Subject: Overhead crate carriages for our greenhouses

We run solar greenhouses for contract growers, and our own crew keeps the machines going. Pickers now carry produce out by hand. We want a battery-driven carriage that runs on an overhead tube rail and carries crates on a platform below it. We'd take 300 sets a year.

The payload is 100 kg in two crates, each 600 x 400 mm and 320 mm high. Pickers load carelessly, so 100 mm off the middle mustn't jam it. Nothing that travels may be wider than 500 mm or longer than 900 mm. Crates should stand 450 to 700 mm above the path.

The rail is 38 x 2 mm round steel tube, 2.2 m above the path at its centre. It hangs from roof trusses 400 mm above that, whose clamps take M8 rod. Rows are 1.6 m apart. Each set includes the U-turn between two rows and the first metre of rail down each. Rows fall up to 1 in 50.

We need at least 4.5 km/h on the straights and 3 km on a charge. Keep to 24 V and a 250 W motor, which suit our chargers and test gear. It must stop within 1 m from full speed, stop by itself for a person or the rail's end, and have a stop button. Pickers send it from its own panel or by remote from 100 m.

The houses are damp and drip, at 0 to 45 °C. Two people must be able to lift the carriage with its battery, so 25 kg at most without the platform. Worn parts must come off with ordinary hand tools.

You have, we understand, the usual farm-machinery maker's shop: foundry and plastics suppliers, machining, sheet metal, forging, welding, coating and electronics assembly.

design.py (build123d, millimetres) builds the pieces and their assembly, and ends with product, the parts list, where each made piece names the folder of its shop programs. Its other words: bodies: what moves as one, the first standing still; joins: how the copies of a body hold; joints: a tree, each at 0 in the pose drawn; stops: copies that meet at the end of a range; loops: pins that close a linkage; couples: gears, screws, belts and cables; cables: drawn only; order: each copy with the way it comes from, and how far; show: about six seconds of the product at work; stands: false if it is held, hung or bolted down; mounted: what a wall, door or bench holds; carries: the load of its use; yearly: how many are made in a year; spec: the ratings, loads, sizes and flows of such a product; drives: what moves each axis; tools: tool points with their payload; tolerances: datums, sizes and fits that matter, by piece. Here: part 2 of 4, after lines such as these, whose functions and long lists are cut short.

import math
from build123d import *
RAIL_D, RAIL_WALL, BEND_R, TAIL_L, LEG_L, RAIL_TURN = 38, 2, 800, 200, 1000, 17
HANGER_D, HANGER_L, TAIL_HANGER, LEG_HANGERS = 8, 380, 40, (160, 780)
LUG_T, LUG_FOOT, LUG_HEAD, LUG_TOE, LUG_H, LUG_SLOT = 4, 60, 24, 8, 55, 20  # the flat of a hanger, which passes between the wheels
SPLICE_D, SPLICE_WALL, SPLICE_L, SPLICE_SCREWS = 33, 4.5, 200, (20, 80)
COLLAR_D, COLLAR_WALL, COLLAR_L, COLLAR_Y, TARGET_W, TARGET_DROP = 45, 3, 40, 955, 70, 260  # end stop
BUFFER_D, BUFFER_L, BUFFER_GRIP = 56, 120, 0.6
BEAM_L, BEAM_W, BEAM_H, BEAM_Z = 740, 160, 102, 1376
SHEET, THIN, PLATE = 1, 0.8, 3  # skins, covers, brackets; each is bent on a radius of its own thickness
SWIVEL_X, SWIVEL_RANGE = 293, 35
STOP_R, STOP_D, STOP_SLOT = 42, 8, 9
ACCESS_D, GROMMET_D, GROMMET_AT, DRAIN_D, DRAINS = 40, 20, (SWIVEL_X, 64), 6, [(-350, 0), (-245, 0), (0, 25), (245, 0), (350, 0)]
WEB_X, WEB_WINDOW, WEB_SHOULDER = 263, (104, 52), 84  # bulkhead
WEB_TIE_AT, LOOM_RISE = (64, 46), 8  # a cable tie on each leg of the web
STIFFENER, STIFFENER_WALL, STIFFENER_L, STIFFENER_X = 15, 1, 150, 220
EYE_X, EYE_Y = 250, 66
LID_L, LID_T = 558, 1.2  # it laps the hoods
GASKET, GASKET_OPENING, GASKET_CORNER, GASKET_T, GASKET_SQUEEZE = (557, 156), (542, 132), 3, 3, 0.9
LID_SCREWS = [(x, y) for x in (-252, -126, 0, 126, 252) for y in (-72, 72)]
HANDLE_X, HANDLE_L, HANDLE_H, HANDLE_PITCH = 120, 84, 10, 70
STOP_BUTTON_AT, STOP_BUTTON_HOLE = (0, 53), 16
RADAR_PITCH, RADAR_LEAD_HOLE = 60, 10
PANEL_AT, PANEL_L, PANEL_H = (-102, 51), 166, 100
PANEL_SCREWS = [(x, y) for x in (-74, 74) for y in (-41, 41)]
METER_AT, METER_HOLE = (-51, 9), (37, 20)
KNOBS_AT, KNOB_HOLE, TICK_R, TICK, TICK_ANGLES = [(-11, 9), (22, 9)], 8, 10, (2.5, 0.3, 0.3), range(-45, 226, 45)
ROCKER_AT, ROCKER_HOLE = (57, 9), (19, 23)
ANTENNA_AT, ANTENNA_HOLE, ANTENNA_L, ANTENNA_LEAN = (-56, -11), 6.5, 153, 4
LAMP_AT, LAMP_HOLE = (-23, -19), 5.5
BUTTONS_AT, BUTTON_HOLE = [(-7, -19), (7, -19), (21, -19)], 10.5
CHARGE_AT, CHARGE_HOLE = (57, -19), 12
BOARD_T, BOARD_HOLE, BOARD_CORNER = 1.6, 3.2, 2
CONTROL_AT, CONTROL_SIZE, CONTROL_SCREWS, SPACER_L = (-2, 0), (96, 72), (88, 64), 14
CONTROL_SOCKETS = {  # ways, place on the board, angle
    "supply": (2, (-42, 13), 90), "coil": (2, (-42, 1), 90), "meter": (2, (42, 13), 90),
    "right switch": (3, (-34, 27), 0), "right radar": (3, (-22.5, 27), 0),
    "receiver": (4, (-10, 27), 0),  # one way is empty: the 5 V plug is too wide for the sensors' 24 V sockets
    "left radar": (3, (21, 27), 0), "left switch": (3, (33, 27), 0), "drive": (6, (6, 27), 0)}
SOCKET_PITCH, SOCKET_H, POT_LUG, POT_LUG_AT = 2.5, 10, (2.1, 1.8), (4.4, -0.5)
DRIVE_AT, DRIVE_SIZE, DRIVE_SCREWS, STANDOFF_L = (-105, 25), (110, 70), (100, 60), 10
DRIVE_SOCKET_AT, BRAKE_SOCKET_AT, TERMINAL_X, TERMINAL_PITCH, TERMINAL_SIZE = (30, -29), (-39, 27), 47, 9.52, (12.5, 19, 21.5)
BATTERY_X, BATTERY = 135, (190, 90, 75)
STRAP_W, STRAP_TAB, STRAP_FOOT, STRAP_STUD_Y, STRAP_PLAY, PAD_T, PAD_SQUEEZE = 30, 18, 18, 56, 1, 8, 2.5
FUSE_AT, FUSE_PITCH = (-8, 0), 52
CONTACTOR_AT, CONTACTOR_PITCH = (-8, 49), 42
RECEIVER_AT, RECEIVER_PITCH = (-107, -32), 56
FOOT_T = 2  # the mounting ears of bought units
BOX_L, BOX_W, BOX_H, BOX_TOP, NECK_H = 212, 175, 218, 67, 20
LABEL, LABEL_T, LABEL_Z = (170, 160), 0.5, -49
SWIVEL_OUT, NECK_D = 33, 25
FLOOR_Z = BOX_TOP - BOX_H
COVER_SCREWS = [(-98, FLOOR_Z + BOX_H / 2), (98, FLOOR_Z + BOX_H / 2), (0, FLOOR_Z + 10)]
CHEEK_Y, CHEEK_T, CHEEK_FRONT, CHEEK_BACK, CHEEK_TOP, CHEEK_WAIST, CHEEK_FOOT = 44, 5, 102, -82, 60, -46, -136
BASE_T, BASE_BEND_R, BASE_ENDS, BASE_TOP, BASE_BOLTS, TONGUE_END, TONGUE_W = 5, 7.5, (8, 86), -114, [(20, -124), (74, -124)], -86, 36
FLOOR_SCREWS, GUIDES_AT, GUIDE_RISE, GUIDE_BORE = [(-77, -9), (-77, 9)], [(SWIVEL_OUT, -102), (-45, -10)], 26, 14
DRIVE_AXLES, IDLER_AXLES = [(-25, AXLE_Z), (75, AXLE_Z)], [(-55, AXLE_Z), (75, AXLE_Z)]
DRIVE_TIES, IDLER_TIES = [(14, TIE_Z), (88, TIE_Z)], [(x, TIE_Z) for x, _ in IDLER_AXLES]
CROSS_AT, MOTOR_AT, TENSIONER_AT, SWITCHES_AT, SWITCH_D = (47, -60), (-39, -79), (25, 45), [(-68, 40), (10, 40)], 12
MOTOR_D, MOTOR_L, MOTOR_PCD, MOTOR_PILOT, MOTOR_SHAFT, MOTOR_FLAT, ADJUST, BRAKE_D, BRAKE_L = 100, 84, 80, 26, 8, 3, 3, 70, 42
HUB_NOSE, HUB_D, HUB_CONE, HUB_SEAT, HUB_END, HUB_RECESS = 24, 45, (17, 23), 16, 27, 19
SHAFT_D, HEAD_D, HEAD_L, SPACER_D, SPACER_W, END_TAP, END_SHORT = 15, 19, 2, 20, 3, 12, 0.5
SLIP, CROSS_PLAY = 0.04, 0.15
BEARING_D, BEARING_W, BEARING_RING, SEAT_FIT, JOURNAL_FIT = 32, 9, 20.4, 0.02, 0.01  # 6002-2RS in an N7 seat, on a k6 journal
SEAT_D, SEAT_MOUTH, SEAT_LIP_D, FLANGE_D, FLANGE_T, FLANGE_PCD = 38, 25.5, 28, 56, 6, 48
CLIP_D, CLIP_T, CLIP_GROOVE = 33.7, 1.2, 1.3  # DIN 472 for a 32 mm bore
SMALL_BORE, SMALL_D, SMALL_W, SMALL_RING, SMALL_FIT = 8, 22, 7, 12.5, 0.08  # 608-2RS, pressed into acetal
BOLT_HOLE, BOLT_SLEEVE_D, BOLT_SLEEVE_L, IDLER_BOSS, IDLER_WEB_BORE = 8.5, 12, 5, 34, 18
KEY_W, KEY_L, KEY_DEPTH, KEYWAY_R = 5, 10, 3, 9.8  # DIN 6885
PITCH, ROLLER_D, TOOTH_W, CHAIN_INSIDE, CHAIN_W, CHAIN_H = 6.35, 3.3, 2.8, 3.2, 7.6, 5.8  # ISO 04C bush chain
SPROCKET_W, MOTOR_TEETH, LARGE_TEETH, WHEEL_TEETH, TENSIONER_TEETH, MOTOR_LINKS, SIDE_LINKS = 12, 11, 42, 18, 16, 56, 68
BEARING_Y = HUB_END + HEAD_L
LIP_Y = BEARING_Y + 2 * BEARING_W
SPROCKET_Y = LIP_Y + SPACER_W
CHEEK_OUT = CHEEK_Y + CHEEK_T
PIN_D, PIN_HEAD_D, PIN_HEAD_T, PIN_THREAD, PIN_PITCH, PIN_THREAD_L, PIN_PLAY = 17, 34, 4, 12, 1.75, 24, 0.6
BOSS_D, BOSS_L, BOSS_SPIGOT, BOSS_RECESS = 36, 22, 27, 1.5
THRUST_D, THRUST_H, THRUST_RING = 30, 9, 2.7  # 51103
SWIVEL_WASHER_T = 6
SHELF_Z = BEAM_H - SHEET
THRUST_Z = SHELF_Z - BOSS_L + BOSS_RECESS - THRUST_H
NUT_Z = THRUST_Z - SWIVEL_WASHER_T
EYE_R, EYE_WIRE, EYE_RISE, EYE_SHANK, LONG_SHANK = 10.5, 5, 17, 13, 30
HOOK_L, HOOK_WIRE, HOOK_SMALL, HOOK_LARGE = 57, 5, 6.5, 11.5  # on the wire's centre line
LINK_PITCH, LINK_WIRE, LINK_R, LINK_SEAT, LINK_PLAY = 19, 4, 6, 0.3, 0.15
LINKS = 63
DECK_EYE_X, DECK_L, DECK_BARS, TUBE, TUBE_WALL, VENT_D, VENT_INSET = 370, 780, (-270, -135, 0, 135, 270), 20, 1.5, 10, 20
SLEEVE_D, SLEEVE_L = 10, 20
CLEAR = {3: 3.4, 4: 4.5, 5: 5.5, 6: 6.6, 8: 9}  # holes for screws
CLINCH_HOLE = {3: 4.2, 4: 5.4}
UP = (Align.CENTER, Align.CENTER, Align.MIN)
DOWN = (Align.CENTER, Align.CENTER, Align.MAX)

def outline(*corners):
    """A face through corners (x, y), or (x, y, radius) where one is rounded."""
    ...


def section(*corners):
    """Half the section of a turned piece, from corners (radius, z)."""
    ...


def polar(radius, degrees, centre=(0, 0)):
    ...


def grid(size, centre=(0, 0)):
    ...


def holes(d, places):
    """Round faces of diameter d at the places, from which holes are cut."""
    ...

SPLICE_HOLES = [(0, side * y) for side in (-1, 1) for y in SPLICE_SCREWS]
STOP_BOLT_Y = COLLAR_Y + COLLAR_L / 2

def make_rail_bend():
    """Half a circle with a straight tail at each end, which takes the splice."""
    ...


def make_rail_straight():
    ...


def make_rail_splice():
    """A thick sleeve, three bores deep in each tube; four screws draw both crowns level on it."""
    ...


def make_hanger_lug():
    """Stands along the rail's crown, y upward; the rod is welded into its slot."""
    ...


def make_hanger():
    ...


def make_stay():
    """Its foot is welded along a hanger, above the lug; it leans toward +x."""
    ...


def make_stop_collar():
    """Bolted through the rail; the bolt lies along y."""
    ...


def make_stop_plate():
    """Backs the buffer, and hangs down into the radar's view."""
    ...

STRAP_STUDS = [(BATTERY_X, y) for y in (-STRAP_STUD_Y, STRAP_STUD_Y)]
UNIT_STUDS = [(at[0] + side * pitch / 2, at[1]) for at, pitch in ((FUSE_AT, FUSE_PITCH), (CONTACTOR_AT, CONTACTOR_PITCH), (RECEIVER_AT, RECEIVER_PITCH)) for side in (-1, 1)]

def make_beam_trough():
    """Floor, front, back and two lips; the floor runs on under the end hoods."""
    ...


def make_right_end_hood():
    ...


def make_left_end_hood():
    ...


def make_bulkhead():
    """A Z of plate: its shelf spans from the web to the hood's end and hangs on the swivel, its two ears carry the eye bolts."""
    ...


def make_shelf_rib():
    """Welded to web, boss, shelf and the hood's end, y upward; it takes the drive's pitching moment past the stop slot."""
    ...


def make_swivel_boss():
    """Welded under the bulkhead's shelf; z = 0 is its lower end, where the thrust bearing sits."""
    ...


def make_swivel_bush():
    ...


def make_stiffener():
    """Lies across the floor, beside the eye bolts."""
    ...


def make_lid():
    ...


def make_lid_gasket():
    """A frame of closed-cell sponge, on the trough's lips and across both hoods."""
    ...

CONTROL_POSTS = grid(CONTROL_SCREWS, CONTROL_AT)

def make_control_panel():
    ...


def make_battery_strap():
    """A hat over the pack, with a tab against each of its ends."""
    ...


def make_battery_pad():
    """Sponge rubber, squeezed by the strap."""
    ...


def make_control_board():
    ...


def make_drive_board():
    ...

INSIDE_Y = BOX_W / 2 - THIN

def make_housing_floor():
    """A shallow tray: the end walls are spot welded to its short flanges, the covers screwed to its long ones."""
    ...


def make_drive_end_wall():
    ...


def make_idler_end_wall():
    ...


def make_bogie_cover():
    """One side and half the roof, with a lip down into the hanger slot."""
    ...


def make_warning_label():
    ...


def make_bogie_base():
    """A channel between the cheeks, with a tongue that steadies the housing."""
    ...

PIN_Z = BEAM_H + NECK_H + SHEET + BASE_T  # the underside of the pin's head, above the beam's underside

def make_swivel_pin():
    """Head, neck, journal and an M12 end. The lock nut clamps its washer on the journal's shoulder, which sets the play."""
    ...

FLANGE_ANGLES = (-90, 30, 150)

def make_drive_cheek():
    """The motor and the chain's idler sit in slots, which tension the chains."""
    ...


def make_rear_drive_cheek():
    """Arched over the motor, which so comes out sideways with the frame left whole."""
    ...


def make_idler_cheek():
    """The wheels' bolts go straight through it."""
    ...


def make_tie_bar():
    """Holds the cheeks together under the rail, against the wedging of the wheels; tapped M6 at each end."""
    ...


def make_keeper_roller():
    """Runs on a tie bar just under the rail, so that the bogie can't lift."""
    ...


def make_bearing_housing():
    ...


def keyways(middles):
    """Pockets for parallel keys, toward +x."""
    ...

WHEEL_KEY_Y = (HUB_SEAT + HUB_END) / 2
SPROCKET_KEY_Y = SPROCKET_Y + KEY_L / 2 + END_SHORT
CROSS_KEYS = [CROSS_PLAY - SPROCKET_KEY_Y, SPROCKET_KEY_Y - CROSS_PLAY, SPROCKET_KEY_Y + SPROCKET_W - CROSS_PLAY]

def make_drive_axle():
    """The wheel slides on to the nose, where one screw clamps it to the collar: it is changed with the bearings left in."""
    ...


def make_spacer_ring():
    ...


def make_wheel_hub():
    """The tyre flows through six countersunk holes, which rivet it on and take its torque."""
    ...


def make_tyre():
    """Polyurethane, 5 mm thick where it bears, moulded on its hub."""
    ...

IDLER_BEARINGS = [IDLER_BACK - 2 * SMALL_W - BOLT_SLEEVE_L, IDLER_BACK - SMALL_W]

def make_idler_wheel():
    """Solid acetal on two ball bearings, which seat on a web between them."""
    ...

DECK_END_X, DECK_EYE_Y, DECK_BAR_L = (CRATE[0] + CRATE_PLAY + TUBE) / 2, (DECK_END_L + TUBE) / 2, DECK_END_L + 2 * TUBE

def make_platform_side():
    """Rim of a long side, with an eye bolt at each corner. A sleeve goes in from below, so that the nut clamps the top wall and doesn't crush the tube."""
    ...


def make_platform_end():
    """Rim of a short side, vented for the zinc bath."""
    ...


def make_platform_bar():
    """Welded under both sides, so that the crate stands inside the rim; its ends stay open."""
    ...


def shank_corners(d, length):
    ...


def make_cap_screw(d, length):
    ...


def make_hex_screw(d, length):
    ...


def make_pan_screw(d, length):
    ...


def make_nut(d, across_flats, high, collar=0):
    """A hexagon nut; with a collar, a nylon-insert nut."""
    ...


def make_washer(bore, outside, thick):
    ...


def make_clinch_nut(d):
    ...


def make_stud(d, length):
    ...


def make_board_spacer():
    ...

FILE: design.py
def make_circlip():
    with BuildPart() as clip:
        with BuildSketch():
            Circle(CLIP_D / 2)
            with Locations((0, 0.6)):
                Circle(14.4, mode=Mode.SUBTRACT)
            with Locations(*[polar(13.7, angle) for angle in (70, 110)]):
                Circle(2.6)
                Circle(1.1, mode=Mode.SUBTRACT)
            Rectangle(4.6, CLIP_D, align=(Align.CENTER, Align.MIN), mode=Mode.SUBTRACT)
        extrude(amount=CLIP_T)
    return clip.part


def make_key():
    with BuildPart() as key:
        extrude(keyways([0]), KEY_W)
    return key.part


def make_thrust_seat_ring():
    return make_washer(PIN_D + 1, THRUST_D, THRUST_RING)


def make_thrust_shaft_ring():
    """The shaft washer with its ball cage."""
    top, mean = THRUST_H - THRUST_RING, (PIN_D + THRUST_D) / 4
    with BuildPart() as ring:
        revolve(section((PIN_D / 2, 0), (THRUST_D / 2, 0), (THRUST_D / 2, THRUST_RING), (mean + 2.2, THRUST_RING), (mean + 2.2, top, 1.5), (mean - 2.2, top, 1.5), (mean - 2.2, THRUST_RING), (PIN_D / 2, THRUST_RING)), Axis.Z)
    return ring.part


MOTOR_CABLE, SENSOR_LEAD = 8, 3  # sheathed, 2 x 2.5 and 2 x 0.5 mm2; three cores of 0.2 mm2
LOOM_PLACES = (-2, 5)  # of motor cable and switch lead, side by side


def make_grommet(bores):
    """Slit, so that it goes round leads that have their plugs on; it seals on them. bores: (diameter, x)."""
    r = GROMMET_D / 2
    with BuildPart() as grommet:
        revolve(section((0, -1.5), (r + 2.5, -1.5, 1), (r + 2.5, 0), (r, 0), (r, SHEET), (r + 2.5, SHEET), (r + 2.5, SHEET + 1.5, 1), (0, SHEET + 1.5)), Axis.Z)
        for d, x in bores:
            extrude(holes(d, [(x, 0)]), 3 * SHEET, both=True, mode=Mode.SUBTRACT)
    return grommet.part


def make_buffer():
    """It grips the rail, and is slim enough to go in through a bogie's keyhole and meet the wheels and the keeper."""
    r, bore = BUFFER_D / 2, (RAIL_D - BUFFER_GRIP) / 2
    with BuildPart() as buffer:
        revolve(section((bore, 0), (r, 0), (r, BUFFER_L, 3), (bore, BUFFER_L)), Axis.Z)
    return buffer.part


def make_access_plug():
    with BuildPart() as plug:
        r = ACCESS_D / 2
        revolve(section((0, -1.2), (r + 2.5, -1.2), (r + 2.5, 0), (r, 0), (r, SHEET), (r + 0.6, SHEET), (r - 0.5, 4), (r - 1.5, 4), (r - 1.5, 0), (0, 0)), Axis.Z)
    return plug.part


def make_rail_plug():
    with BuildPart() as plug:
        r, shank = RAIL_D / 2, RAIL_D / 2 - RAIL_WALL + 0.4
        revolve(section((0, 0), (shank - 3, 0), (shank - 3, -12), (shank - 1, -12), (shank, -10), (shank, 0), (r, 0), (r, 4, 2), (0, 4)), Axis.Z)
    return plug.part


def make_tube_plug(size, wall):
    """Its soft ribs are drawn as one shank that fills the tube"""
    with BuildPart() as plug:
        with BuildSketch():
            RectangleRounded(size, size, 2 * wall)
        extrude(amount=3)
        with BuildSketch():
            RectangleRounded(size - 2 * wall, size - 2 * wall, wall)
            Rectangle(size - 2 * wall - 4, size - 2 * wall - 4, mode=Mode.SUBTRACT)
        extrude(amount=-10)
    return plug.part


def make_cable_tie(plate, rise, bore):
    """Thin ribs on its stem spring out behind the plate; the loop, along x, is drawn at one size for every bundle"""
    r, core = CLEAR[6] / 2, 1.8
    ribs = [corner for z in (-plate - 1.5, -plate) for corner in ((core, z - 0.7), (r + 0.4, z - 0.2), (r + 0.4, z), (core, z))]
    with BuildPart() as tie:
        revolve(section((0, -plate - 3.5), (core, -plate - 3), *ribs, (core, -1.5), (r - 0.1, -1), (r - 0.1, 0), (5, 0), (5, 1), (2.3, 2), (2.3, rise), (0, rise)), Axis.Z)
        with Locations(Location((0, 0, rise), (0, 90, 0))):
            Cylinder(bore / 2 + 1.2, 4.8)
            Cylinder(bore / 2, 4.8, mode=Mode.SUBTRACT)
    return tie.part


def make_lid_handle():
    x, grip = HANDLE_L / 2, HANDLE_PITCH / 2 - 6
    with BuildPart() as handle:
        extrude(Plane.XZ * outline((-x, 0), (-grip, 0), (6 - grip, HANDLE_H - 3, 8), (grip - 6, HANDLE_H - 3, 8), (grip, 0), (x, 0), (x, 6.5, 2), (grip - 10, HANDLE_H, 40), (10 - grip, HANDLE_H, 40), (-x, 6.5, 2)), 9, both=True)
        with Locations(*[(side * HANDLE_PITCH / 2, 0, 0) for side in (-1, 1)]):
            Cylinder(2, 6.2, align=UP, mode=Mode.SUBTRACT)
    return handle.part


# ---------------------------------------------------------------- bought: motor, sprockets and chains

def pitch_radius(teeth):
    return PITCH / 2 / math.sin(math.pi / teeth)


def toothed(teeth):
    """The outline of a sprocket; a bush of the chain seats on +x."""
    seat, radius, flank = ROLLER_D / 2 + 0.12, pitch_radius(teeth), math.radians(180 / teeth + 20)
    root = radius - seat / math.sin(flank)
    reach = radius + 1.9 - root
    corners = []
    for k in range(teeth):
        for x, y, r in ((root + reach, -reach * math.tan(flank), 0), (root, 0, seat), (root + reach, reach * math.tan(flank), 0)):
            corners.append((*polar(math.hypot(x, y), math.degrees(math.atan2(y, x)) + 360 * k / teeth), r))
    return outline(*corners)


def sprocket(teeth, hub, bore):
    """The teeth stand at the hub's outer end."""
    with BuildPart() as wheel:
        Cylinder(hub / 2, SPROCKET_W, align=UP)
        extrude(Plane.XY.offset(SPROCKET_W) * toothed(teeth), -TOOTH_W)
        extrude(bore, SPROCKET_W, mode=Mode.SUBTRACT)
    return wheel.part


def keyed_bore():
    with BuildSketch(mode=Mode.PRIVATE) as bore:
        Circle(SHAFT_D / 2)
        Rectangle(KEYWAY_R, KEY_W, align=(Align.MIN, Align.CENTER))
    return bore.sketch


def flatted(d, flat):
    with BuildSketch(mode=Mode.PRIVATE) as bore:
        Circle(d / 2)
        with Locations((flat, 0)):
            Rectangle(d, d, align=(Align.MIN, Align.CENTER), mode=Mode.SUBTRACT)
    return bore.sketch


def make_wheel_sprocket():
    return sprocket(WHEEL_TEETH, 25, keyed_bore())


def make_large_sprocket():
    return sprocket(LARGE_TEETH, 28, keyed_bore())


def make_motor_sprocket():
    return sprocket(MOTOR_TEETH, 15, flatted(MOTOR_SHAFT, MOTOR_FLAT))


def make_idler_sprocket():
    """With the outer ring of its bearing; the teeth stand in the middle."""
    with BuildPart() as wheel:
        Cylinder(SMALL_D / 2 + 1.5, SMALL_W, align=UP)
        extrude(Plane.XY.offset(SMALL_W / 2) * toothed(TENSIONER_TEETH), TOOTH_W / 2, both=True)
        Cylinder(SMALL_RING / 2 + 0.3, SMALL_W, align=UP, mode=Mode.SUBTRACT)
    return wheel.part


def chain_run(wheels, links, first_phase=0):
    """The pins of a chain laid anticlockwise round wheels (centre, pitch radius; negative outside the loop), and the angle at which a pin sits on each wheel."""
    leaves, spans = [], []
    for (a, ra), (b, rb) in zip(wheels, wheels[1:] + wheels[:1]):
        leaves.append(math.degrees(math.atan2(b[1] - a[1], b[0] - a[0]) - math.acos((ra - rb) / math.dist(a, b))))
        spans.append((polar(ra, leaves[-1], a), polar(rb, leaves[-1], b)))
    steps = [2 * math.degrees(math.asin(PITCH / 2 / r)) for _, r in wheels]
    wraps = [(leaves[k] - leaves[k - 1]) % math.copysign(360, step) / step for k, step in enumerate(steps)]
    pitch = sum(math.dist(*span) for span in spans) / (links - sum(wraps))
    pins, phases, along = [], [], (first_phase - leaves[-1]) / steps[0] % 1
    for k, (centre, r) in enumerate(wheels):
        phases.append(leaves[k - 1] + along * steps[k] + 180 * (r < 0))
        while along < wraps[k]:
            pins.append(polar(r, leaves[k - 1] + along * steps[k], centre))
            along += 1
        along, count = along - wraps[k], math.dist(*spans[k]) / pitch
        while along < count:
            pins.append(tuple(p + (q - p) * along / count for p, q in zip(*spans[k])))
            along += 1
        along -= count
    return pins, phases


WHEEL_PITCH_R = pitch_radius(WHEEL_TEETH)
SIDE_PINS, SIDE_PHASES = chain_run([(CROSS_AT, WHEEL_PITCH_R), (DRIVE_AXLES[1], WHEEL_PITCH_R), (TENSIONER_AT, -pitch_radius(TENSIONER_TEETH)), (DRIVE_AXLES[0], WHEEL_PITCH_R)], SIDE_LINKS)
MOTOR_PINS, MOTOR_PHASES = chain_run([(CROSS_AT, pitch_radius(LARGE_TEETH)), (MOTOR_AT, pitch_radius(MOTOR_TEETH))], MOTOR_LINKS)


def bush_chain(pins):
    """Bushes between two rows of plates; the plates of a row are drawn as one"""
    with BuildSketch(mode=Mode.PRIVATE) as plates:
        middle = outline(*pins).outer_wire()
        add(Face(middle.offset_2d(CHAIN_H / 3, kind=Kind.INTERSECTION), [middle.offset_2d(-CHAIN_H / 3, kind=Kind.INTERSECTION)]))
        add(holes(CHAIN_H, pins))
    with BuildPart() as chain:
        extrude(holes(ROLLER_D, pins), CHAIN_W / 2, both=True)
        for z in (CHAIN_INSIDE / 2, -CHAIN_INSIDE / 2 - 1.5):
            extrude(Pos(0, 0, z) * plates.sketch, 1.5, dir=(0, 0, 1))
    return chain.part


def make_side_chain():
    return bush_chain(SIDE_PINS)


def make_motor_chain():
    return bush_chain(MOTOR_PINS)


MOTOR_SEAT = SPROCKET_Y + SPROCKET_W - CHEEK_Y  # the shaft's shoulder, from the motor's face
MOTOR_TAP = 9
PLUG_SIZE, PLUG_L, PLUG_SPIGOT, SOCKET_L = 14, 22, 10, 20
MOTOR_SOCKET = Plane((0, -BRAKE_D / 2 - PLUG_SIZE / 2 - 1, PLUG_SIZE / 2 - MOTOR_L - BRAKE_L), x_dir=(0, 0, 1), z_dir=(1, 0, 0))  # its mouth, on top of the brake


def plug_spigot():
    """A square with one corner cut off, which is the key."""
    half = PLUG_SPIGOT / 2
    return outline((-half, -half), (half, -half), (half, half - 3), (half - 3, half), (-half, half))


def make_motor():
    """Permanent-magnet motor, with its brake and socket at the back; z = 0 is its mounting face."""
    r, back = MOTOR_D / 2, -MOTOR_L - BRAKE_L
    with BuildPart() as motor:
        revolve(section((5.02, 3), (MOTOR_PILOT / 2, 3), (MOTOR_PILOT / 2, 0), (r, 0, 2), (r, -12), (r - 1, -12), (r - 1, 14 - MOTOR_L), (r, 14 - MOTOR_L), (r, -MOTOR_L, 4), (BRAKE_D / 2, -MOTOR_L), (BRAKE_D / 2, back, 3), (0, back),
                        (0, 3 - MOTOR_L), (5.02, 3 - MOTOR_L), (5.02, 12 - MOTOR_L), (r - 4, 12 - MOTOR_L), (r - 4, -60), (36, -60), (36, -18), (r - 4, -18), (r - 4, -12), (5.02, -12)), Axis.Z)
        with PolarLocations(MOTOR_PCD / 2, 4, 45):
            Cylinder(2.5, MOTOR_TAP, align=DOWN, mode=Mode.SUBTRACT)
        with Locations(MOTOR_SOCKET.location):
            with Locations((0, -5, 0)):
                Box(PLUG_SIZE, PLUG_SIZE + 10, SOCKET_L, align=DOWN)
            with Locations((0, PLUG_SIZE / 2, 0)):
                Box(6, 1.4, 8, align=DOWN)
        extrude(MOTOR_SOCKET * plug_spigot(), -PLUG_SPIGOT, mode=Mode.SUBTRACT)
    return motor.part


def make_motor_plug():
    """Its latch hooks behind the rib on the socket; z = 0 is the socket's mouth."""
    y = PLUG_SIZE / 2
    with BuildPart() as plug:
        Box(PLUG_SIZE, PLUG_SIZE, PLUG_L, align=UP)
        extrude(plug_spigot(), PLUG_SPIGOT, dir=(0, 0, -1))
        extrude(Plane.YZ * outline((y, 10), (y + 2, 10), (y + 2, -11), (y + 1.2, -11), (y + 0.2, -8.6), (y + 0.2, -8), (y + 0.8, -8), (y + 0.8, 6), (y, 6)), 3, both=True)
    return plug.part


def make_motor_rotor():
    flat_end = MOTOR_SEAT + SPROCKET_W - END_SHORT
    with BuildPart() as rotor:
        revolve(section((0, 4 - MOTOR_L), (5, 4 - MOTOR_L), (5, 12.1 - MOTOR_L), (14, 12.1 - MOTOR_L), (14, -60), (35.4, -60), (35.4, -18), (8, -18), (8, -12.1), (5, -12.1), (5, MOTOR_SEAT), (0, MOTOR_SEAT)), Axis.Z)
        extrude(Pos(0, 0, MOTOR_SEAT) * flatted(MOTOR_SHAFT - SLIP, MOTOR_FLAT - SLIP / 2), flat_end - MOTOR_SEAT)
        with Locations((0, 0, flat_end)):
            Cylinder(3, 10, align=UP)
    return rotor.part


# ---------------------------------------------------------------- bought: load gear

def make_eye_bolt(shank):
    """The collar bears on z = 0; the eye stands in the x-z plane."""
    with BuildPart() as eye:
        revolve(section(*shank_corners(6, shank), (7, 0), (7, 2), (3.5, 6), (0, 6)), Axis.Z)
        with Locations((0, 0, EYE_RISE)):
            Torus(EYE_R, EYE_WIRE / 2, rotation=(90, 0, 0))
    return eye.part


def wire_loop(first, second, length, wire):
    """A closed loop in the x-z plane from z = 0 to length, with ends of two radii."""
    low, high = (0, first), (0, length - second)
    lean = math.degrees(math.asin((second - first) / (high[1] - low[1])))
    with BuildPart(mode=Mode.PRIVATE) as loop:
        with BuildLine(Plane.XZ) as path:
            Line(polar(first, -lean, low), polar(second, -lean, high))
            CenterArc(high, second, -lean, 180 + 2 * lean)
            Line(polar(second, 180 + lean, high), polar(first, 180 + lean, low))
            CenterArc(low, first, 180 + lean, 180 - 2 * lean)
        with BuildSketch(Plane(path.line @ 0, x_dir=(0, 1, 0), z_dir=path.line % 0)):
            Circle(wire / 2)
        sweep()
    return loop.part


def make_snap_hook():
    """Its sprung gate is drawn shut"""
    return wire_loop(HOOK_SMALL, HOOK_LARGE, HOOK_L, HOOK_WIRE)


LINK_L = LINK_PITCH + LINK_WIRE - LINK_SEAT
CHAIN_L = (LINKS - 1) * LINK_PITCH + LINK_L


def make_load_chain():
    link = wire_loop(LINK_R, LINK_R, LINK_L, LINK_WIRE)
    with BuildPart() as chain:
        with Locations(*[Location((0, 0, k * LINK_PITCH), (0, 0, 90 * (k % 2))) for k in range(LINKS)]):
            add(link)
    return chain.part


# ---------------------------------------------------------------- bought: electrics

def make_battery():
    """A cased pack with its own protection; XT60 power plug and charging plug at one end."""
    with BuildPart() as pack:
        Box(*BATTERY, align=UP)
        fillet(pack.edges().filter_by(Axis.Z), 5)
        with Locations((-BATTERY[0] / 2 - 8, 30, 62)):
            Box(16, 16, 8)
        with Locations((-BATTERY[0] / 2 - 5, -25, 31)):
            Box(10, 9, 6)
    return pack.part


def footed_unit(size, pitch, blades=()):
    """A case on a foot with two holes, and its blade terminals on top."""
    with BuildPart() as unit:
        with BuildSketch():
            SlotCenterToCenter(pitch, 11)
            add(holes(CLEAR[4] + 0.5, [(-pitch / 2, 0), (pitch / 2, 0)]), mode=Mode.SUBTRACT)
        extrude(amount=FOOT_T)
        with BuildSketch():
            RectangleRounded(*size[:2], 2)
        extrude(amount=size[2])
        for blade in blades:
            with Locations((*blade, size[2])):
                Box(7.5, 3.5, BLADE_H, align=UP)
    return unit.part


BLADE_H = 8
FUSE_SIZE, FUSE_BLADES = (40, 34, 24), {"in": (13, -8), "30 A": (-13, 8), "2 A": (-13, -8)}
CONTACTOR_SIZE, CONTACTOR_BLADES = (30, 30, 38), {"make": (9, 0), "common": (-9, 0), "coil plus": (0, -10), "coil minus": (0, 10)}
RECEIVER_SIZE, RECEIVER_BLADES = (44, 26, 14), {"aerial": (-15, 0), "data": (12, 0)}


def make_fuse_block():
    return footed_unit(FUSE_SIZE, FUSE_PITCH, FUSE_BLADES.values())


def make_contactor():
    return footed_unit(CONTACTOR_SIZE, CONTACTOR_PITCH, CONTACTOR_BLADES.values())


def make_receiver():
    return footed_unit(RECEIVER_SIZE, RECEIVER_PITCH, RECEIVER_BLADES.values())


def make_radar_sensor():
    with BuildPart() as radar:
        with BuildSketch():
            SlotCenterToCenter(RADAR_PITCH, 12)
            add(holes(CLEAR[3] + 0.4, [(-RADAR_PITCH / 2, 0), (RADAR_PITCH / 2, 0)]), mode=Mode.SUBTRACT)
        extrude(amount=FOOT_T)
        with BuildSketch():
            RectangleRounded(48, 40, 5)
        extrude(amount=12)
        chamfer(radar.edges().group_by(Axis.Z)[-1], 2)
        Cylinder(RADAR_LEAD_HOLE / 2 - 0.5, 6, align=DOWN)
    return radar.part


SWITCH_Y, SWITCH_L, SWITCH_PLUG_NUT, SWITCH_PLUG_TAIL = 18, 46, 7, (20, 9)


def make_proximity_switch():
    with BuildPart() as switch:
        revolve(section((0, 0), (5.2, 0), (5.2, 6), (SWITCH_D / 2, 6), (SWITCH_D / 2, SWITCH_L), (0, SWITCH_L)), Axis.Z)
    return switch.part


def make_switch_plug():
    """Angled M12 plug, A-coded; z = 0 is the switch's end, and the lead leaves toward +x."""
    tail, z = SWITCH_PLUG_TAIL
    with BuildPart() as plug:
        revolve(section((0, 0), (SWITCH_D / 2, 0), (SWITCH_D / 2, -SWITCH_PLUG_NUT), (7.3, -SWITCH_PLUG_NUT), (7.3, 3), (6, 3), (6, z + 6, 3), (0, z + 6)), Axis.Z)
        with Locations(Location((0, 0, z), (0, 90, 0))):
            Cylinder(4, tail, align=UP)
    return plug.part


def snap_in(bezel, hole, depth, well):
    """A case that snaps into the panel, with a barb on two sides; z = 0 is the panel's face."""
    with BuildPart(mode=Mode.PRIVATE) as case:
        with BuildSketch():
            RectangleRounded(*bezel, 1)
        extrude(amount=2)
        Box(hole[0] - 0.2, hole[1] - 0.2, depth, align=DOWN)
        for side in (-1, 1):
            y = side * (hole[1] / 2 - 0.1)
            extrude(Plane.YZ * outline((y, -SHEET), (y + side * 0.6, -SHEET), (y, -6)), 3, both=True)
            with Locations((0, y - side * 1.5, -SHEET)):
                Box(hole[0], 1.2, depth, align=DOWN, mode=Mode.SUBTRACT)
        with Locations((0, 0, 2)):
            Box(*well, align=DOWN, mode=Mode.SUBTRACT)
    return case.part


METER_DEPTH, ROCKER_DEPTH, ROCKER_WELL = 12, 20, (14, 17, 3)


def make_voltmeter():
    return snap_in((40, 23), METER_HOLE, METER_DEPTH, (32, 15, 1))


def make_rocker_switch():
    return snap_in((21, 26), ROCKER_HOLE, ROCKER_DEPTH, ROCKER_WELL)


def make_rocker():
    y, floor = ROCKER_WELL[1] / 2, 2 - ROCKER_WELL[2]
    with BuildPart() as rocker:
        extrude(Plane.YZ * outline((-y, floor), (y, floor), (y, 2.5), (0, 3, 15), (-y, 6)), ROCKER_WELL[0] / 2, both=True)
    return rocker.part


def make_potentiometer():
    """9 mm upright type; z = 0 is the board."""
    with BuildPart() as pot:
        Box(10, 11, 7, align=UP)
        Cylinder(3, SPACER_L + SHEET + 10, align=UP)
    return pot.part


def make_knob():
    with BuildPart() as knob:
        revolve(section((3, 0), (7.5, 0), (7.5, 2), (6, 3), (5.5, 13), (4.5, 13), (4.5, 12), (0, 12), (0, 9), (3, 9)), Axis.Z)
        with Locations((0, 0, 4)):
            with PolarLocations(6.3, 12):
                Cylinder(0.9, 9, align=UP, mode=Mode.SUBTRACT)
    return knob.part


def make_knob_cap():
    with BuildPart() as cap:
        revolve(section((0, 12), (4.5, 12), (4.5, 13.5, 0.4), (0, 13.5)), Axis.Z)
    return cap.part


def make_push_button():
    """12 mm tactile switch with a round cap; z = 0 is the board."""
    top = SPACER_L + SHEET + 3
    with BuildPart() as button:
        Box(12, 12, 4, align=UP)
        revolve(section((0, 4), (2, 4), (2, 8), (5.8, 8), (5.8, 9.5), (4.8, 9.5), (4.8, top, 1), (0, top)), Axis.Z)
    return button.part


def make_lamp():
    """5 mm LED on a spacer; z = 0 is the board."""
    top = SPACER_L + SHEET + 3.5
    with BuildPart() as lamp:
        revolve(section((0, 0), (2.9, 0), (2.9, top - 7.6), (2.5, top - 7.6), (2.5, top, 2.4), (0, top)), Axis.Z)
    return lamp.part


CHARGE_DEPTH, ANTENNA_DEPTH, STOP_DEPTH = 14, 10, 30


def make_charging_socket():
    """GX12, two pins."""
    with BuildPart() as socket:
        revolve(section((0, -CHARGE_DEPTH), (4.5, -CHARGE_DEPTH), (4.5, -8), (6, -8), (6, 0), (7.5, 0), (7.5, 1.5), (6, 1.5), (6, 6), (4.8, 6), (4.8, -1), (0, -1)), Axis.Z)
    return socket.part


def make_socket_insert():
    with BuildPart() as insert:
        revolve(section((0, -1), (4.8, -1), (4.8, 5.5), (4.2, 5.5), (4.2, 0), (0, 0)), Axis.Z)
        with Locations((-1.8, 0, 0), (1.8, 0, 0)):
            Cylinder(0.5, 4.5, align=UP)
    return insert.part


def make_antenna():
    """A whip on a knuckle, with a threaded foot through the panel."""
    with BuildPart() as antenna:
        revolve(section((0, -ANTENNA_DEPTH), (3, -ANTENNA_DEPTH), (3, 0), (5, 0), (5, 3), (3.2, 4), (3.2, 15, 1.5), (0, 15)), Axis.Z)
        with Locations(Location((0, 0, 11), (0, 0, -ANTENNA_LEAN)) * Rotation(-90, 0, 0)):
            Cylinder(1.8, 0.6 * ANTENNA_L, align=UP)
            Cylinder(1.3, ANTENNA_L, align=UP)
            with Locations((0, 0, ANTENNA_L)):
                Cylinder(2, 4, align=DOWN)
    return antenna.part


def make_stop_button():
    """16 mm latching switch with a normally closed contact."""
    with BuildPart() as switch:
        r = STOP_BUTTON_HOLE / 2
        revolve(section((0, -STOP_DEPTH), (r - 1.5, -STOP_DEPTH), (r - 1.5, -14), (r, -14), (r, 0), (9.5, 0), (9.5, 5, 1), (6.5, 5), (6.5, 1), (0, 1)), Axis.Z)
    return switch.part


def make_stop_cap():
    with BuildPart() as cap:
        revolve(section((0, 1), (6.5, 1), (6.5, 9, 2), (0, 9)), Axis.Z)
    return cap.part


def make_board_socket(ways):
    """JST XH socket with its keyed plug in it."""
    with BuildPart() as socket:
        Box((ways + 1) * SOCKET_PITCH, 5.8, 7, align=UP)
        Box(ways * SOCKET_PITCH + 0.8, 4.2, SOCKET_H, align=UP)
    return socket.part


def make_terminal_block():
    """Two screw clamps; the wires go in from +x."""
    with BuildPart() as block:
        Box(*TERMINAL_SIZE, align=UP)
        for y in (-TERMINAL_PITCH / 2, TERMINAL_PITCH / 2):
            with Locations((TERMINAL_SIZE[0] / 2, y, 7.5)):
                Box(4, 4.5, 7, mode=Mode.SUBTRACT)
            with Locations((0, y, TERMINAL_SIZE[2])):
                Cylinder(2.5, 3, align=DOWN, mode=Mode.SUBTRACT)
    return block.part


# ---------------------------------------------------------------- places

def frame(origin, z_dir, x_dir=(1, 0, 0)):
    return Plane(origin, x_dir=x_dir, z_dir=z_dir).location


def point(place, *xyz):
    return (place * Pos(*xyz)).position


def way(place, *xyz):
    return point(place, *xyz) - place.position


FLIP = Rot(180, 0, 0)
SIDES = (1, -1)

# Both wheel pairs of a bogie stand on the bend, which sets its angle to the beam.
AXLES, TIES = [DRIVE_AXLES, IDLER_AXLES], [DRIVE_TIES, IDLER_TIES]
HALF_BASES = [(front - back) / 2 for (back, _), (front, _) in AXLES]
STANCES = [(SWIVEL_OUT - (front + back) / 2, math.sqrt(BEND_R ** 2 - half ** 2)) for ((back, _), (front, _)), half in zip(AXLES, HALF_BASES)]  # the swivel, from the bend's centre
CENTRE_X = (math.hypot(*STANCES[0]) ** 2 - math.hypot(*STANCES[1]) ** 2) / (4 * SWIVEL_X)
CENTRE_Y = math.sqrt(math.hypot(*STANCES[0]) ** 2 - (SWIVEL_X + CENTRE_X) ** 2)
YAWS = [math.degrees(math.atan2(SWIVEL_X + side * CENTRE_X, CENTRE_Y) - math.atan2(*stance)) for side, stance in zip(SIDES, STANCES)]
RAIL_Z = BEAM_Z + BEAM_H + NECK_H - FLOOR_Z
BEND_CENTRE = Vector(CENTRE_X, CENTRE_Y, RAIL_Z)
RAIL = Location(BEND_CENTRE, (0, 0, RAIL_TURN))
TAILS = [RAIL * Pos(side * BEND_R, 0, 0) for side in (-1, 1)]
LEGS = [tail * Pos(0, TAIL_L, 0) for tail in TAILS]
CROWN = RAIL_D / 2
HANGERS = [RAIL * Pos(0, -BEND_R, CROWN), *[place * Location((0, y, CROWN), (0, 0, 90)) for places, spots in ((TAILS, [TAIL_HANGER]), (LEGS, LEG_HANGERS)) for place in places for y in spots]]
BRACED = [(2, -90), (3, 90), (5, -90), (5, 180), (7, 90), (7, 180)]  # hanger, and the way its stay leans: across the rail or along it
STAYS = [HANGERS[n - 1] * Rot(0, 0, angle) * Pos(HANGER_D, 0, LUG_H) for n, angle in BRACED]
END_STOPS = [leg * frame((0, COLLAR_Y, 0), (0, -1, 0)) for leg in LEGS]

BEAM = Pos(0, 0, BEAM_Z)
ENDS = [BEAM * Rot(0, 0, 180), BEAM]  # left, right
SWIVELS = [end * Pos(SWIVEL_X, 0, 0) for end in ENDS]
END_FACES = [end * frame((BEAM_L / 2, 0, BEAM_H / 2), (1, 0, 0), (0, 1, 0)) for end in ENDS]
FRONT = BEAM * frame((0, -BEAM_W / 2, 0), (0, -1, 0))
PANEL = FRONT * Pos(*PANEL_AT)
PANEL_FACE = PANEL * Pos(0, 0, SHEET)
BOARD_FACE = PANEL * Pos(0, 0, -SPACER_L)
CONTROL = BOARD_FACE * Pos(*CONTROL_AT) * Rot(0, 180, 0)
DRIVE = BEAM * Pos(*DRIVE_AT, STANDOFF_L)
TERMINALS = [DRIVE * Rot(0, 0, angle) * Pos(TERMINAL_X, 0, BOARD_T) for angle in (0, 180)]  # supply, motor
SOCKETS = {name: CONTROL * Location((*at, BOARD_T), (0, 0, angle)) for name, (_, at, angle) in CONTROL_SOCKETS.items()}
DRIVE_SOCKET, BRAKE_SOCKET = [DRIVE * Pos(*at, BOARD_T) for at in (DRIVE_SOCKET_AT, BRAKE_SOCKET_AT)]
PACK = BEAM * Pos(BATTERY_X, 0, SHEET)
FUSE, CONTACTOR, RECEIVER = [BEAM * Pos(*at, SHEET) for at in (FUSE_AT, CONTACTOR_AT, RECEIVER_AT)]
WEB_TIES = [end * frame((WEB_X, side * WEB_TIE_AT[0], WEB_TIE_AT[1]), (-1, 0, 0), (0, 0, 1)) for end in ENDS for side in SIDES]
STOP_BUTTON = FRONT * Pos(*STOP_BUTTON_AT)
LIPS = BEAM * Pos(0, 0, BEAM_H)
LID = LIPS * Pos(0, 0, GASKET_T - GASKET_SQUEEZE)
REAR = (-1, 1)  # the side of each end, and of its bogie, that faces away from the panel

GROMMETS = [end * Pos(GROMMET_AT[0], side * GROMMET_AT[1], SHELF_Z) for end, side in zip(ENDS, REAR)]

PINS = [swivel * Rot(0, 0, side * yaw) for swivel, side, yaw in zip(SWIVELS, REAR, YAWS)]
BOGIES = [pin * Pos(-SWIVEL_OUT, 0, RAIL_Z - BEAM_Z) for pin in PINS]
DRIVEN, IDLER = BOGIES


def across(bogie, at, side, y=0, phase=0):
    """A place on a line across a bogie: its z points outward on that side, its x stands at phase above the bogie's."""
    return bogie * frame((at[0], side * y, at[1]), (0, side, 0), (math.cos(math.radians(phase)), 0, math.sin(math.radians(phase))))


def upright(bogie, y):
    """A place for what is drawn in a bogie's x and z."""
    return bogie * frame((0, y, 0), (0, -1, 0))


CHEEKS = [(bogie, side) for bogie in BOGIES for side in SIDES]
WHEELS = [across(DRIVEN, at, side, phase=phase) for side in SIDES for at, phase in zip(DRIVE_AXLES, (SIDE_PHASES[3], SIDE_PHASES[1]))]
IDLERS = [across(IDLER, at, side) for side in SIDES for at in IDLER_AXLES]
SEAT_SPOTS = [(DRIVEN, at, side) for side in SIDES for at in DRIVE_AXLES] + [(DRIVEN, CROSS_AT, side) for side in SIDES]
SEATS = [across(*spot) * Rot(0, 0, 90 + 90 * spot[2]) for spot in SEAT_SPOTS]
CROSS = [across(DRIVEN, CROSS_AT, side, -CROSS_PLAY) for side in SIDES]
SHAFT = across(DRIVEN, CROSS_AT, 1)
MOTOR = across(DRIVEN, MOTOR_AT, 1, CHEEK_Y)
ROTOR = across(DRIVEN, MOTOR_AT, 1, CHEEK_Y, MOTOR_PHASES[1])
BEARINGS = [wheel * Pos(0, 0, BEARING_Y + k * BEARING_W) for wheel in WHEELS for k in (0, 1)] + [end * Pos(0, 0, LIP_Y - BEARING_W) for end in CROSS]
SMALL_BEARINGS = [wheel * Pos(0, 0, y) for wheel in IDLERS for y in IDLER_BEARINGS]
SHAFT_TIPS = [wheel * Pos(0, 0, SPROCKET_Y + SPROCKET_W) for wheel in WHEELS] + [end * Pos(0, 0, SPROCKET_Y + SPROCKET_W * n) for end, n in zip(CROSS, (2, 1))]
TIE_BARS = [across(bogie, at, 1) for bogie, ties in zip(BOGIES, TIES) for at in ties]
TIE_ENDS = [across(bogie, at, side, CHEEK_OUT) for bogie, ties in zip(BOGIES, TIES) for side in SIDES for at in ties]
BOLT_SPOTS = [(bogie, at, side) for bogie, side in CHEEKS for at in BASE_BOLTS]
WASHER_T = 1.6
TENSIONERS = [across(DRIVEN, TENSIONER_AT, side, phase=SIDE_PHASES[2]) for side in SIDES]
TENSIONER_Y = CHEEK_OUT + 2 * WASHER_T + BOLT_SLEEVE_L
MOTOR_PLUG = MOTOR * MOTOR_SOCKET.location
SWITCHES = [across(bogie, at, side, phase=-90) for bogie, at, side in zip(BOGIES, SWITCHES_AT, REAR)]
SWITCH_PLUGS = [place * Pos(0, 0, SWITCH_Y + SWITCH_L) for place in SWITCHES]
GUIDES = [across(BOGIES[b], GUIDES_AT[k], REAR[b], CHEEK_OUT, 90 * (1 - k)) for b, k in ((0, 0), (0, 1), (1, 0))]
COVER_SPOTS = [(bogie, at, side) for bogie, side in CHEEKS for at in COVER_SCREWS]

# Each strand is a straight line from an eye under the beam to an eye on the platform. The front left eyes face the front.
HOOK_IN_EYE, LINK_IN_HOOK = (EYE_WIRE + HOOK_WIRE) / 2 + LINK_PLAY, (HOOK_WIRE + LINK_WIRE) / 2 + LINK_PLAY
STRAND_L = CHAIN_L + 2 * (HOOK_L - HOOK_IN_EYE - LINK_IN_HOOK)
DROP = math.sqrt((2 * EYE_R + math.sqrt(STRAND_L ** 2 - (DECK_EYE_X - EYE_X) ** 2)) ** 2 - (DECK_EYE_Y - EYE_Y) ** 2)
DECK_TOP = BEAM_Z - 2 * EYE_RISE - DROP
DECK = Pos(0, 0, DECK_TOP - TUBE / 2)
CORNERS = [(-1, -1, 0), (-1, 1, 90), (1, -1, 90), (1, 1, 90)]
TOP_EYES = [BEAM * Location((i * EYE_X, j * EYE_Y, 0), (0, 0, angle)) * FLIP for i, j, angle in CORNERS]
DECK_EYES = [Location((i * DECK_EYE_X, j * DECK_EYE_Y, DECK_TOP), (0, 0, angle)) for i, j, angle in CORNERS]


def strand(top, bottom):
    """A place on the upper eye's wire, with z down the strand and x in the plane of its hooks."""
    normal, span = way(top, 0, 1, 0), point(bottom, 0, 0, EYE_RISE) - point(top, 0, 0, EYE_RISE)
    sag = (span - normal * span.dot(normal)).normalized()
    down = (span - sag * 2 * EYE_R).normalized()
    return frame(point(top, 0, 0, EYE_RISE) + sag * EYE_R, down, normal.cross(sag).cross(down))


STRANDS = [strand(*eyes) for eyes in zip(TOP_EYES, DECK_EYES)]

if __name__ == "__main__":
    straight, splice, rail_plug, lug, hanger, stay = make_rail_straight(), make_rail_splice(), make_rail_plug(), make_hanger_lug(), make_hanger(), make_stay()
    collar, stop_plate, buffer = make_stop_collar(), make_stop_plate(), make_buffer()
    bulkhead, rib, boss, bush, stiffener = make_bulkhead(), make_shelf_rib(), make_swivel_boss(), make_swivel_bush(), make_stiffener()
    stiffener_plug, deck_plug, sleeve = make_tube_plug(STIFFENER, STIFFENER_WALL), make_tube_plug(TUBE, TUBE_WALL), make_washer(6.4, SLEEVE_D, SLEEVE_L)
    cable_tie, lead_guide = make_cable_tie(PLATE, LOOM_RISE, 8.4), make_cable_tie(CHEEK_T, GUIDE_RISE, GUIDE_BORE)
    floor, drive_wall, idler_wall, cover, base, pin = make_housing_floor(), make_drive_end_wall(), make_idler_end_wall(), make_bogie_cover(), make_bogie_base(), make_swivel_pin()
    idler_cheek, tie_bar, keeper, housing, idler_wheel = make_idler_cheek(), make_tie_bar(), make_keeper_roller(), make_bearing_housing(), make_idler_wheel()
    drive_axle, hub, tyre, spacer, key, circlip = make_drive_axle(), make_wheel_hub(), make_tyre(), make_spacer_ring(), make_key(), make_circlip()
    inner_ring, outer_ring = make_washer(SHAFT_D, BEARING_RING, BEARING_W), make_washer(BEARING_RING + 0.6, BEARING_D, BEARING_W)
    small_inner_ring, small_outer_ring, bolt_sleeve = make_washer(SMALL_BORE, SMALL_RING, SMALL_W), make_washer(SMALL_RING + 0.6, SMALL_D, SMALL_W), make_washer(SMALL_BORE + 0.2, BOLT_SLEEVE_D, BOLT_SLEEVE_L)
    wheel_sprocket, side_chain, idler_sprocket, proximity, switch_plug = make_wheel_sprocket(), make_side_chain(), make_idler_sprocket(), make_proximity_switch(), make_switch_plug()
    seat_ring, shaft_ring = make_thrust_seat_ring(), make_thrust_shaft_ring()
    eye_bolt, long_eye_bolt, snap_hook, load_chain = make_eye_bolt(EYE_SHANK), make_eye_bolt(LONG_SHANK), make_snap_hook(), make_load_chain()
    deck_side, deck_end, deck_bar = make_platform_side(), make_platform_end(), make_platform_bar()
    access_plug, radar, board_spacer, terminal = make_access_plug(), make_radar_sensor(), make_board_spacer(), make_terminal_block()
    pot, knob, knob_cap, button, sockets = make_potentiometer(), make_knob(), make_knob_cap(), make_push_button(), {ways: make_board_socket(ways) for ways in (2, 3, 4, 6)}
    pan_3x6, pan_4x6, hex_4x8, hex_6x12, cap_4x12, cap_5x12 = make_pan_screw(3, 6), make_pan_screw(4, 6), make_hex_screw(4, 8), make_hex_screw(6, 12), make_cap_screw(4, 12), make_cap_screw(5, 12)
    cap_6x12, cap_6x20, cap_8x40, cap_8x60 = make_cap_screw(6, 12), make_cap_screw(6, 20), make_cap_screw(8, 40), make_cap_screw(8, 60)
    cap_6x16, cap_8x35 = make_cap_screw(6, 16), make_cap_screw(STOP_D, 35)
    lock_4, lock_6, lock_8, lock_12 = make_nut(4, 7, 3.2, 1.8), make_nut(6, 10, 5.2, 1.8), make_nut(8, 13, 6.8, 2.4), make_nut(PIN_THREAD, 18, 10.8, 3.6)
    nut_8, switch_nut = make_nut(STOP_D, 13, 6.8), make_nut(12, 18, 6)
    washer_5, washer_6, washer_8 = make_washer(5.3, 10, 1), make_washer(6.4, 12, WASHER_T), make_washer(8.4, 16, WASHER_T)
    wheel_washer, end_washer, swivel_washer = make_washer(6.4, 18, WASHER_T), make_washer(CLEAR[6], 22, 2), make_washer(PIN_THREAD + 1, THRUST_D, SWIVEL_WASHER_T)
    clinch_3, clinch_4, stud_4, standoff = make_clinch_nut(3), make_clinch_nut(4), make_stud(4, 10), make_washer(3, CLINCH_HOLE[3], STANDOFF_L)

    assembly = Compound(children=[
        RAIL * make_rail_bend(),  # Rail bend-1
        *[leg * straight for leg in LEGS],  # Rail straight
        *[leg * Pos(0, 0, (RAIL_D - SPLICE_D) / 2 - RAIL_WALL - SLIP) * splice for leg in LEGS],  # Rail splice
        *[leg * Pos(*at, CROWN) * cap_6x12 for leg in LEGS for at in SPLICE_HOLES],  # Splice screw, thread lock
        *[leg * frame((0, LEG_L, 0), (0, 1, 0)) * rail_plug for leg in LEGS],  # Rail plug
        *[place * frame((0, LUG_T / 2, 0), (0, -1, 0)) * lug for place in HANGERS],  # Hanger lug
        *[place * Pos(0, 0, LUG_H - LUG_SLOT) * hanger for place in HANGERS],  # Hanger
        *[place * stay for place in STAYS],  # Stay
        *[place * FLIP * collar for place in END_STOPS],  # Stop collar
        *[place * stop_plate for place in END_STOPS],  # Stop plate
        *[place * Pos(0, 0, PLATE) * buffer for place in END_STOPS],  # Buffer
        *[leg * Pos(0, STOP_BOLT_Y, COLLAR_D / 2) * cap_8x60 for leg in LEGS],  # Stop bolt
        *[leg * Pos(0, STOP_BOLT_Y, -COLLAR_D / 2) * FLIP * lock_8 for leg in LEGS],  # Lock nut M8

        BEAM * make_beam_trough(),  # Beam trough-1
        ENDS[0] * make_left_end_hood(),  # Left end hood-1
        ENDS[1] * make_right_end_hood(),  # Right end hood-1
        *[end * bulkhead for end in ENDS],  # Bulkhead
        *[end * frame((WEB_X + PLATE, y, SHELF_Z - PLATE), (0, -1, 0)) * rib for end in ENDS for y in (BOSS_D / 2 + PLATE, -BOSS_D / 2)],  # Shelf rib
        *[swivel * Pos(0, 0, SHELF_Z - BOSS_L) * boss for swivel in SWIVELS],  # Swivel boss
        *[swivel * Pos(0, 0, SHELF_Z) * bush for swivel in SWIVELS],  # Swivel bush
        *[swivel * Pos(0, 0, THRUST_Z + THRUST_H - THRUST_RING) * seat_ring for swivel in SWIVELS],  # Thrust seat ring
        *[swivel * access_plug for swivel in SWIVELS],  # Access plug
        *[end * Location((STIFFENER_X, 0, -STIFFENER / 2), (0, 0, 90)) * stiffener for end in ENDS],  # Stiffener
        *[end * frame((STIFFENER_X, side * STIFFENER_L / 2, -STIFFENER / 2), (0, side, 0)) * stiffener_plug for end in ENDS for side in SIDES],  # Stiffener plug
        *[place * cable_tie for place in WEB_TIES],  # Cable tie
        GROMMETS[0] * make_grommet(zip((MOTOR_CABLE, SENSOR_LEAD), LOOM_PLACES)),  # Twin grommet-1
        GROMMETS[1] * make_grommet([(SENSOR_LEAD, 0)]),  # Grommet-1
        LID * make_lid(),  # Lid-1
        LID * Pos(0, 0, -GASKET_T) * make_lid_gasket(),  # Lid gasket-1
        LID * Pos(HANDLE_X, 0, LID_T) * make_lid_handle(),  # Lid handle-1
        *[LID * Pos(HANDLE_X + side * HANDLE_PITCH / 2, 0, 0) * FLIP * pan_4x6 for side in SIDES],  # Handle screw, thread lock
        *[LID * Pos(*at, LID_T) * hex_4x8 for at in LID_SCREWS],  # Lid screw, nylon patch
        *[across(*spot, BOX_W / 2) * pan_4x6 for spot in COVER_SPOTS],  # Cover screw, thread lock
        *[LIPS * Pos(*at, -SHEET) * FLIP * clinch_4 for at in LID_SCREWS],  # Clinch nut M4
        *[across(*spot, INSIDE_Y - SHEET) * FLIP * clinch_4 for spot in COVER_SPOTS],  # Clinch nut M4
        *[PANEL * Pos(*at, -SHEET) * FLIP * clinch_3 for at in PANEL_SCREWS],  # Clinch nut M3
        *[face * Pos(side * RADAR_PITCH / 2, 0, -SHEET) * FLIP * clinch_3 for face in END_FACES for side in SIDES],  # Clinch nut M3
        *[BEAM * Pos(*at) * stud_4 for at in STRAP_STUDS + UNIT_STUDS],  # Stud M4
        *[BEAM * Pos(*at, 2 * SHEET) * lock_4 for at in STRAP_STUDS],  # Lock nut M4
        *[BEAM * Pos(*at, SHEET + FOOT_T) * lock_4 for at in UNIT_STUDS],  # Lock nut M4
        *[BEAM * Pos(*at) * standoff for at in grid(DRIVE_SCREWS, DRIVE_AT)],  # Standoff

        PACK * make_battery(),  # Battery-1
        PACK * Pos(0, 0, BATTERY[2] - PAD_SQUEEZE) * make_battery_pad(),  # Battery pad-1
        PACK * make_battery_strap(),  # Battery strap-1
        FUSE * make_fuse_block(),  # Fuse block-1
        CONTACTOR * make_contactor(),  # Contactor-1
        RECEIVER * make_receiver(),  # Radio receiver-1
        DRIVE * make_drive_board(),  # Drive board-1
        *[place * terminal for place in TERMINALS],  # Terminal block
        *[face * radar for face in END_FACES],  # Radar sensor
        *[face * Pos(side * RADAR_PITCH / 2, 0, FOOT_T) * pan_3x6 for face in END_FACES for side in SIDES],  # Radar screw, nylon patch
        STOP_BUTTON * make_stop_button(),  # Stop button-1
        STOP_BUTTON * make_stop_cap(),  # Stop button cap-1
        STOP_BUTTON * Pos(0, 0, -SHEET) * FLIP * make_nut(STOP_BUTTON_HOLE, 19, 3),  # Stop button nut-1

        PANEL * make_control_panel(),  # Control panel-1
        CONTROL * make_control_board(),  # Control board-1
        *[BOARD_FACE * Pos(*at) * board_spacer for at in CONTROL_POSTS],  # Board spacer
        *[PANEL_FACE * Pos(*at) * pan_3x6 for at in PANEL_SCREWS + CONTROL_POSTS],  # Panel screw, thread lock
        *[BOARD_FACE * Pos(*at, -BOARD_T) * FLIP * pan_3x6 for at in CONTROL_POSTS],  # Panel screw, thread lock
        *[DRIVE * Pos(*at, BOARD_T) * pan_3x6 for at in grid(DRIVE_SCREWS)],  # Panel screw, thread lock
        *[SOCKETS[name] * sockets[2] for name in SOCKETS if CONTROL_SOCKETS[name][0] == 2],  # Two-way socket
        BRAKE_SOCKET * sockets[2],  # Two-way socket-4
        *[SOCKETS[name] * sockets[3] for name in SOCKETS if CONTROL_SOCKETS[name][0] == 3],  # Three-way socket
        SOCKETS["receiver"] * sockets[4],  # Four-way socket-1
        *[place * sockets[6] for place in (SOCKETS["drive"], DRIVE_SOCKET)],  # Six-way socket
        *[BOARD_FACE * Pos(*at) * pot for at in KNOBS_AT],  # Potentiometer
        *[PANEL_FACE * Pos(*at, 1) * knob for at in KNOBS_AT],  # Knob
        *[PANEL_FACE * Pos(*at, 1) * knob_cap for at in KNOBS_AT],  # Knob cap
        *[BOARD_FACE * Pos(*at) * button for at in BUTTONS_AT],  # Push button
        BOARD_FACE * Pos(*LAMP_AT) * make_lamp(),  # Lamp-1
        PANEL_FACE * Pos(*METER_AT) * make_voltmeter(),  # Voltmeter-1
        PANEL_FACE * Pos(*ROCKER_AT) * make_rocker_switch(),  # Rocker switch-1
        PANEL_FACE * Pos(*ROCKER_AT) * make_rocker(),  # Rocker-1
        PANEL_FACE * Pos(*CHARGE_AT) * make_charging_socket(),  # Charging socket-1
        PANEL_FACE * Pos(*CHARGE_AT) * make_socket_insert(),  # Charging socket insert-1
        PANEL * Pos(*CHARGE_AT) * FLIP * make_nut(CHARGE_HOLE, 15, 3),  # Charging socket nut-1
        PANEL_FACE * Pos(*ANTENNA_AT) * make_antenna(),  # Antenna-1
        PANEL * Pos(*ANTENNA_AT) * FLIP * make_nut(6, 10, 5.2),  # Nut M6-1

        *[bogie * base for bogie in BOGIES],  # Bogie base
        *[place * Pos(0, 0, PIN_Z) * pin for place in PINS],  # Swivel pin
        *[place * Pos(0, 0, THRUST_Z) * shaft_ring for place in PINS],  # Thrust shaft ring
        *[place * Pos(0, 0, NUT_Z) * swivel_washer for place in PINS],  # Swivel washer
        *[place * Pos(0, 0, NUT_Z) * FLIP * lock_12 for place in PINS],  # Lock nut M12
        *[place * Pos(STOP_R, 0, PIN_Z) * cap_8x35 for place in PINS],  # Stop pin, thread lock
        *[place * Pos(STOP_R, 0, PIN_Z - BASE_T - SHEET) * FLIP * nut_8 for place in PINS],  # Nut M8
        *[bogie * Pos(0, 0, FLOOR_Z) * floor for bogie in BOGIES],  # Housing floor
        *[DRIVEN * Rot(0, 0, angle) * drive_wall for angle in (180, 0)],  # Drive end wall
        *[IDLER * Rot(0, 0, angle) * idler_wall for angle in (180, 0)],  # Idler end wall
        *[bogie * Rot(0, 0, 90 - 90 * side) * cover for bogie, side in CHEEKS],  # Bogie cover
        across(IDLER, (0, LABEL_Z), -1, BOX_W / 2) * make_warning_label(),  # Warning label-1
        *[bogie * Pos(*at, FLOOR_Z) * FLIP * pan_3x6 for bogie in BOGIES for at in FLOOR_SCREWS],  # Floor screw, thread lock
        upright(DRIVEN, CHEEK_OUT) * make_drive_cheek(),  # Drive cheek-1
        upright(DRIVEN, -CHEEK_Y) * make_rear_drive_cheek(),  # Rear drive cheek-1
        *[upright(IDLER, y) * idler_cheek for y in (CHEEK_OUT, -CHEEK_Y)],  # Idler cheek
        *[across(*spot, CHEEK_OUT) * cap_6x20 for spot in BOLT_SPOTS],  # Frame screw
        *[place * Pos(0, 0, 2) * cap_6x16 for place in TIE_ENDS],  # Tie screw, thread lock
        *[across(*spot, CHEEK_Y - BASE_T) * FLIP * lock_6 for spot in BOLT_SPOTS],  # Lock nut M6
        *[place * tie_bar for place in TIE_BARS],  # Tie bar
        *[place * keeper for place in TIE_BARS],  # Keeper roller
        *[wheel * idler_wheel for wheel in IDLERS],  # Idler wheel
        *[place * small_outer_ring for place in SMALL_BEARINGS],  # Idler bearing outer ring
        *[place * small_inner_ring for place in SMALL_BEARINGS],  # Idler bearing inner ring
        *[place * Pos(0, 0, SMALL_W) * bolt_sleeve for place in SMALL_BEARINGS],  # Bolt sleeve
        *[wheel * Pos(0, 0, IDLER_BEARINGS[0]) * FLIP * cap_8x40 for wheel in IDLERS],  # Axle bolt
        *[wheel * Pos(0, 0, CHEEK_OUT) * lock_8 for wheel in IDLERS],  # Lock nut M8
        *[seat * housing for seat in SEATS],  # Bearing housing
        *[seat * Pos(*polar(FLANGE_PCD / 2, angle), CHEEK_OUT) * cap_4x12 for seat in SEATS for angle in FLANGE_ANGLES],  # Housing screw, thread lock
        *[place * outer_ring for place in BEARINGS],  # Bearing outer ring
        *[place * inner_ring for place in BEARINGS],  # Bearing inner ring
        *[seat * Pos(0, 0, BEARING_Y - CLIP_GROOVE) * circlip for seat in SEATS[:4]],  # Circlip
        *[wheel * drive_axle for wheel in WHEELS],  # Drive axle
        *[wheel * hub for wheel in WHEELS],  # Wheel hub
        *[wheel * tyre for wheel in WHEELS],  # Tyre
        *[wheel * Pos(0, 0, HUB_SEAT - WASHER_T) * wheel_washer for wheel in WHEELS],  # Wheel washer
        *[wheel * Pos(0, 0, HUB_SEAT - WASHER_T) * FLIP * hex_6x12 for wheel in WHEELS],  # Wheel screw, thread lock
        *[wheel * Pos(0, 0, y) * key for y in (WHEEL_KEY_Y, SPROCKET_KEY_Y) for wheel in WHEELS],  # Key
        *[SHAFT * Pos(0, 0, y) * key for y in CROSS_KEYS],  # Key
        *[place * Pos(0, 0, LIP_Y) * spacer for place in WHEELS + CROSS],  # Spacer ring
        *[place * Pos(0, 0, SPROCKET_Y) * wheel_sprocket for place in WHEELS + CROSS],  # Wheel sprocket
        *[place * end_washer for place in SHAFT_TIPS + TIE_ENDS],  # End washer
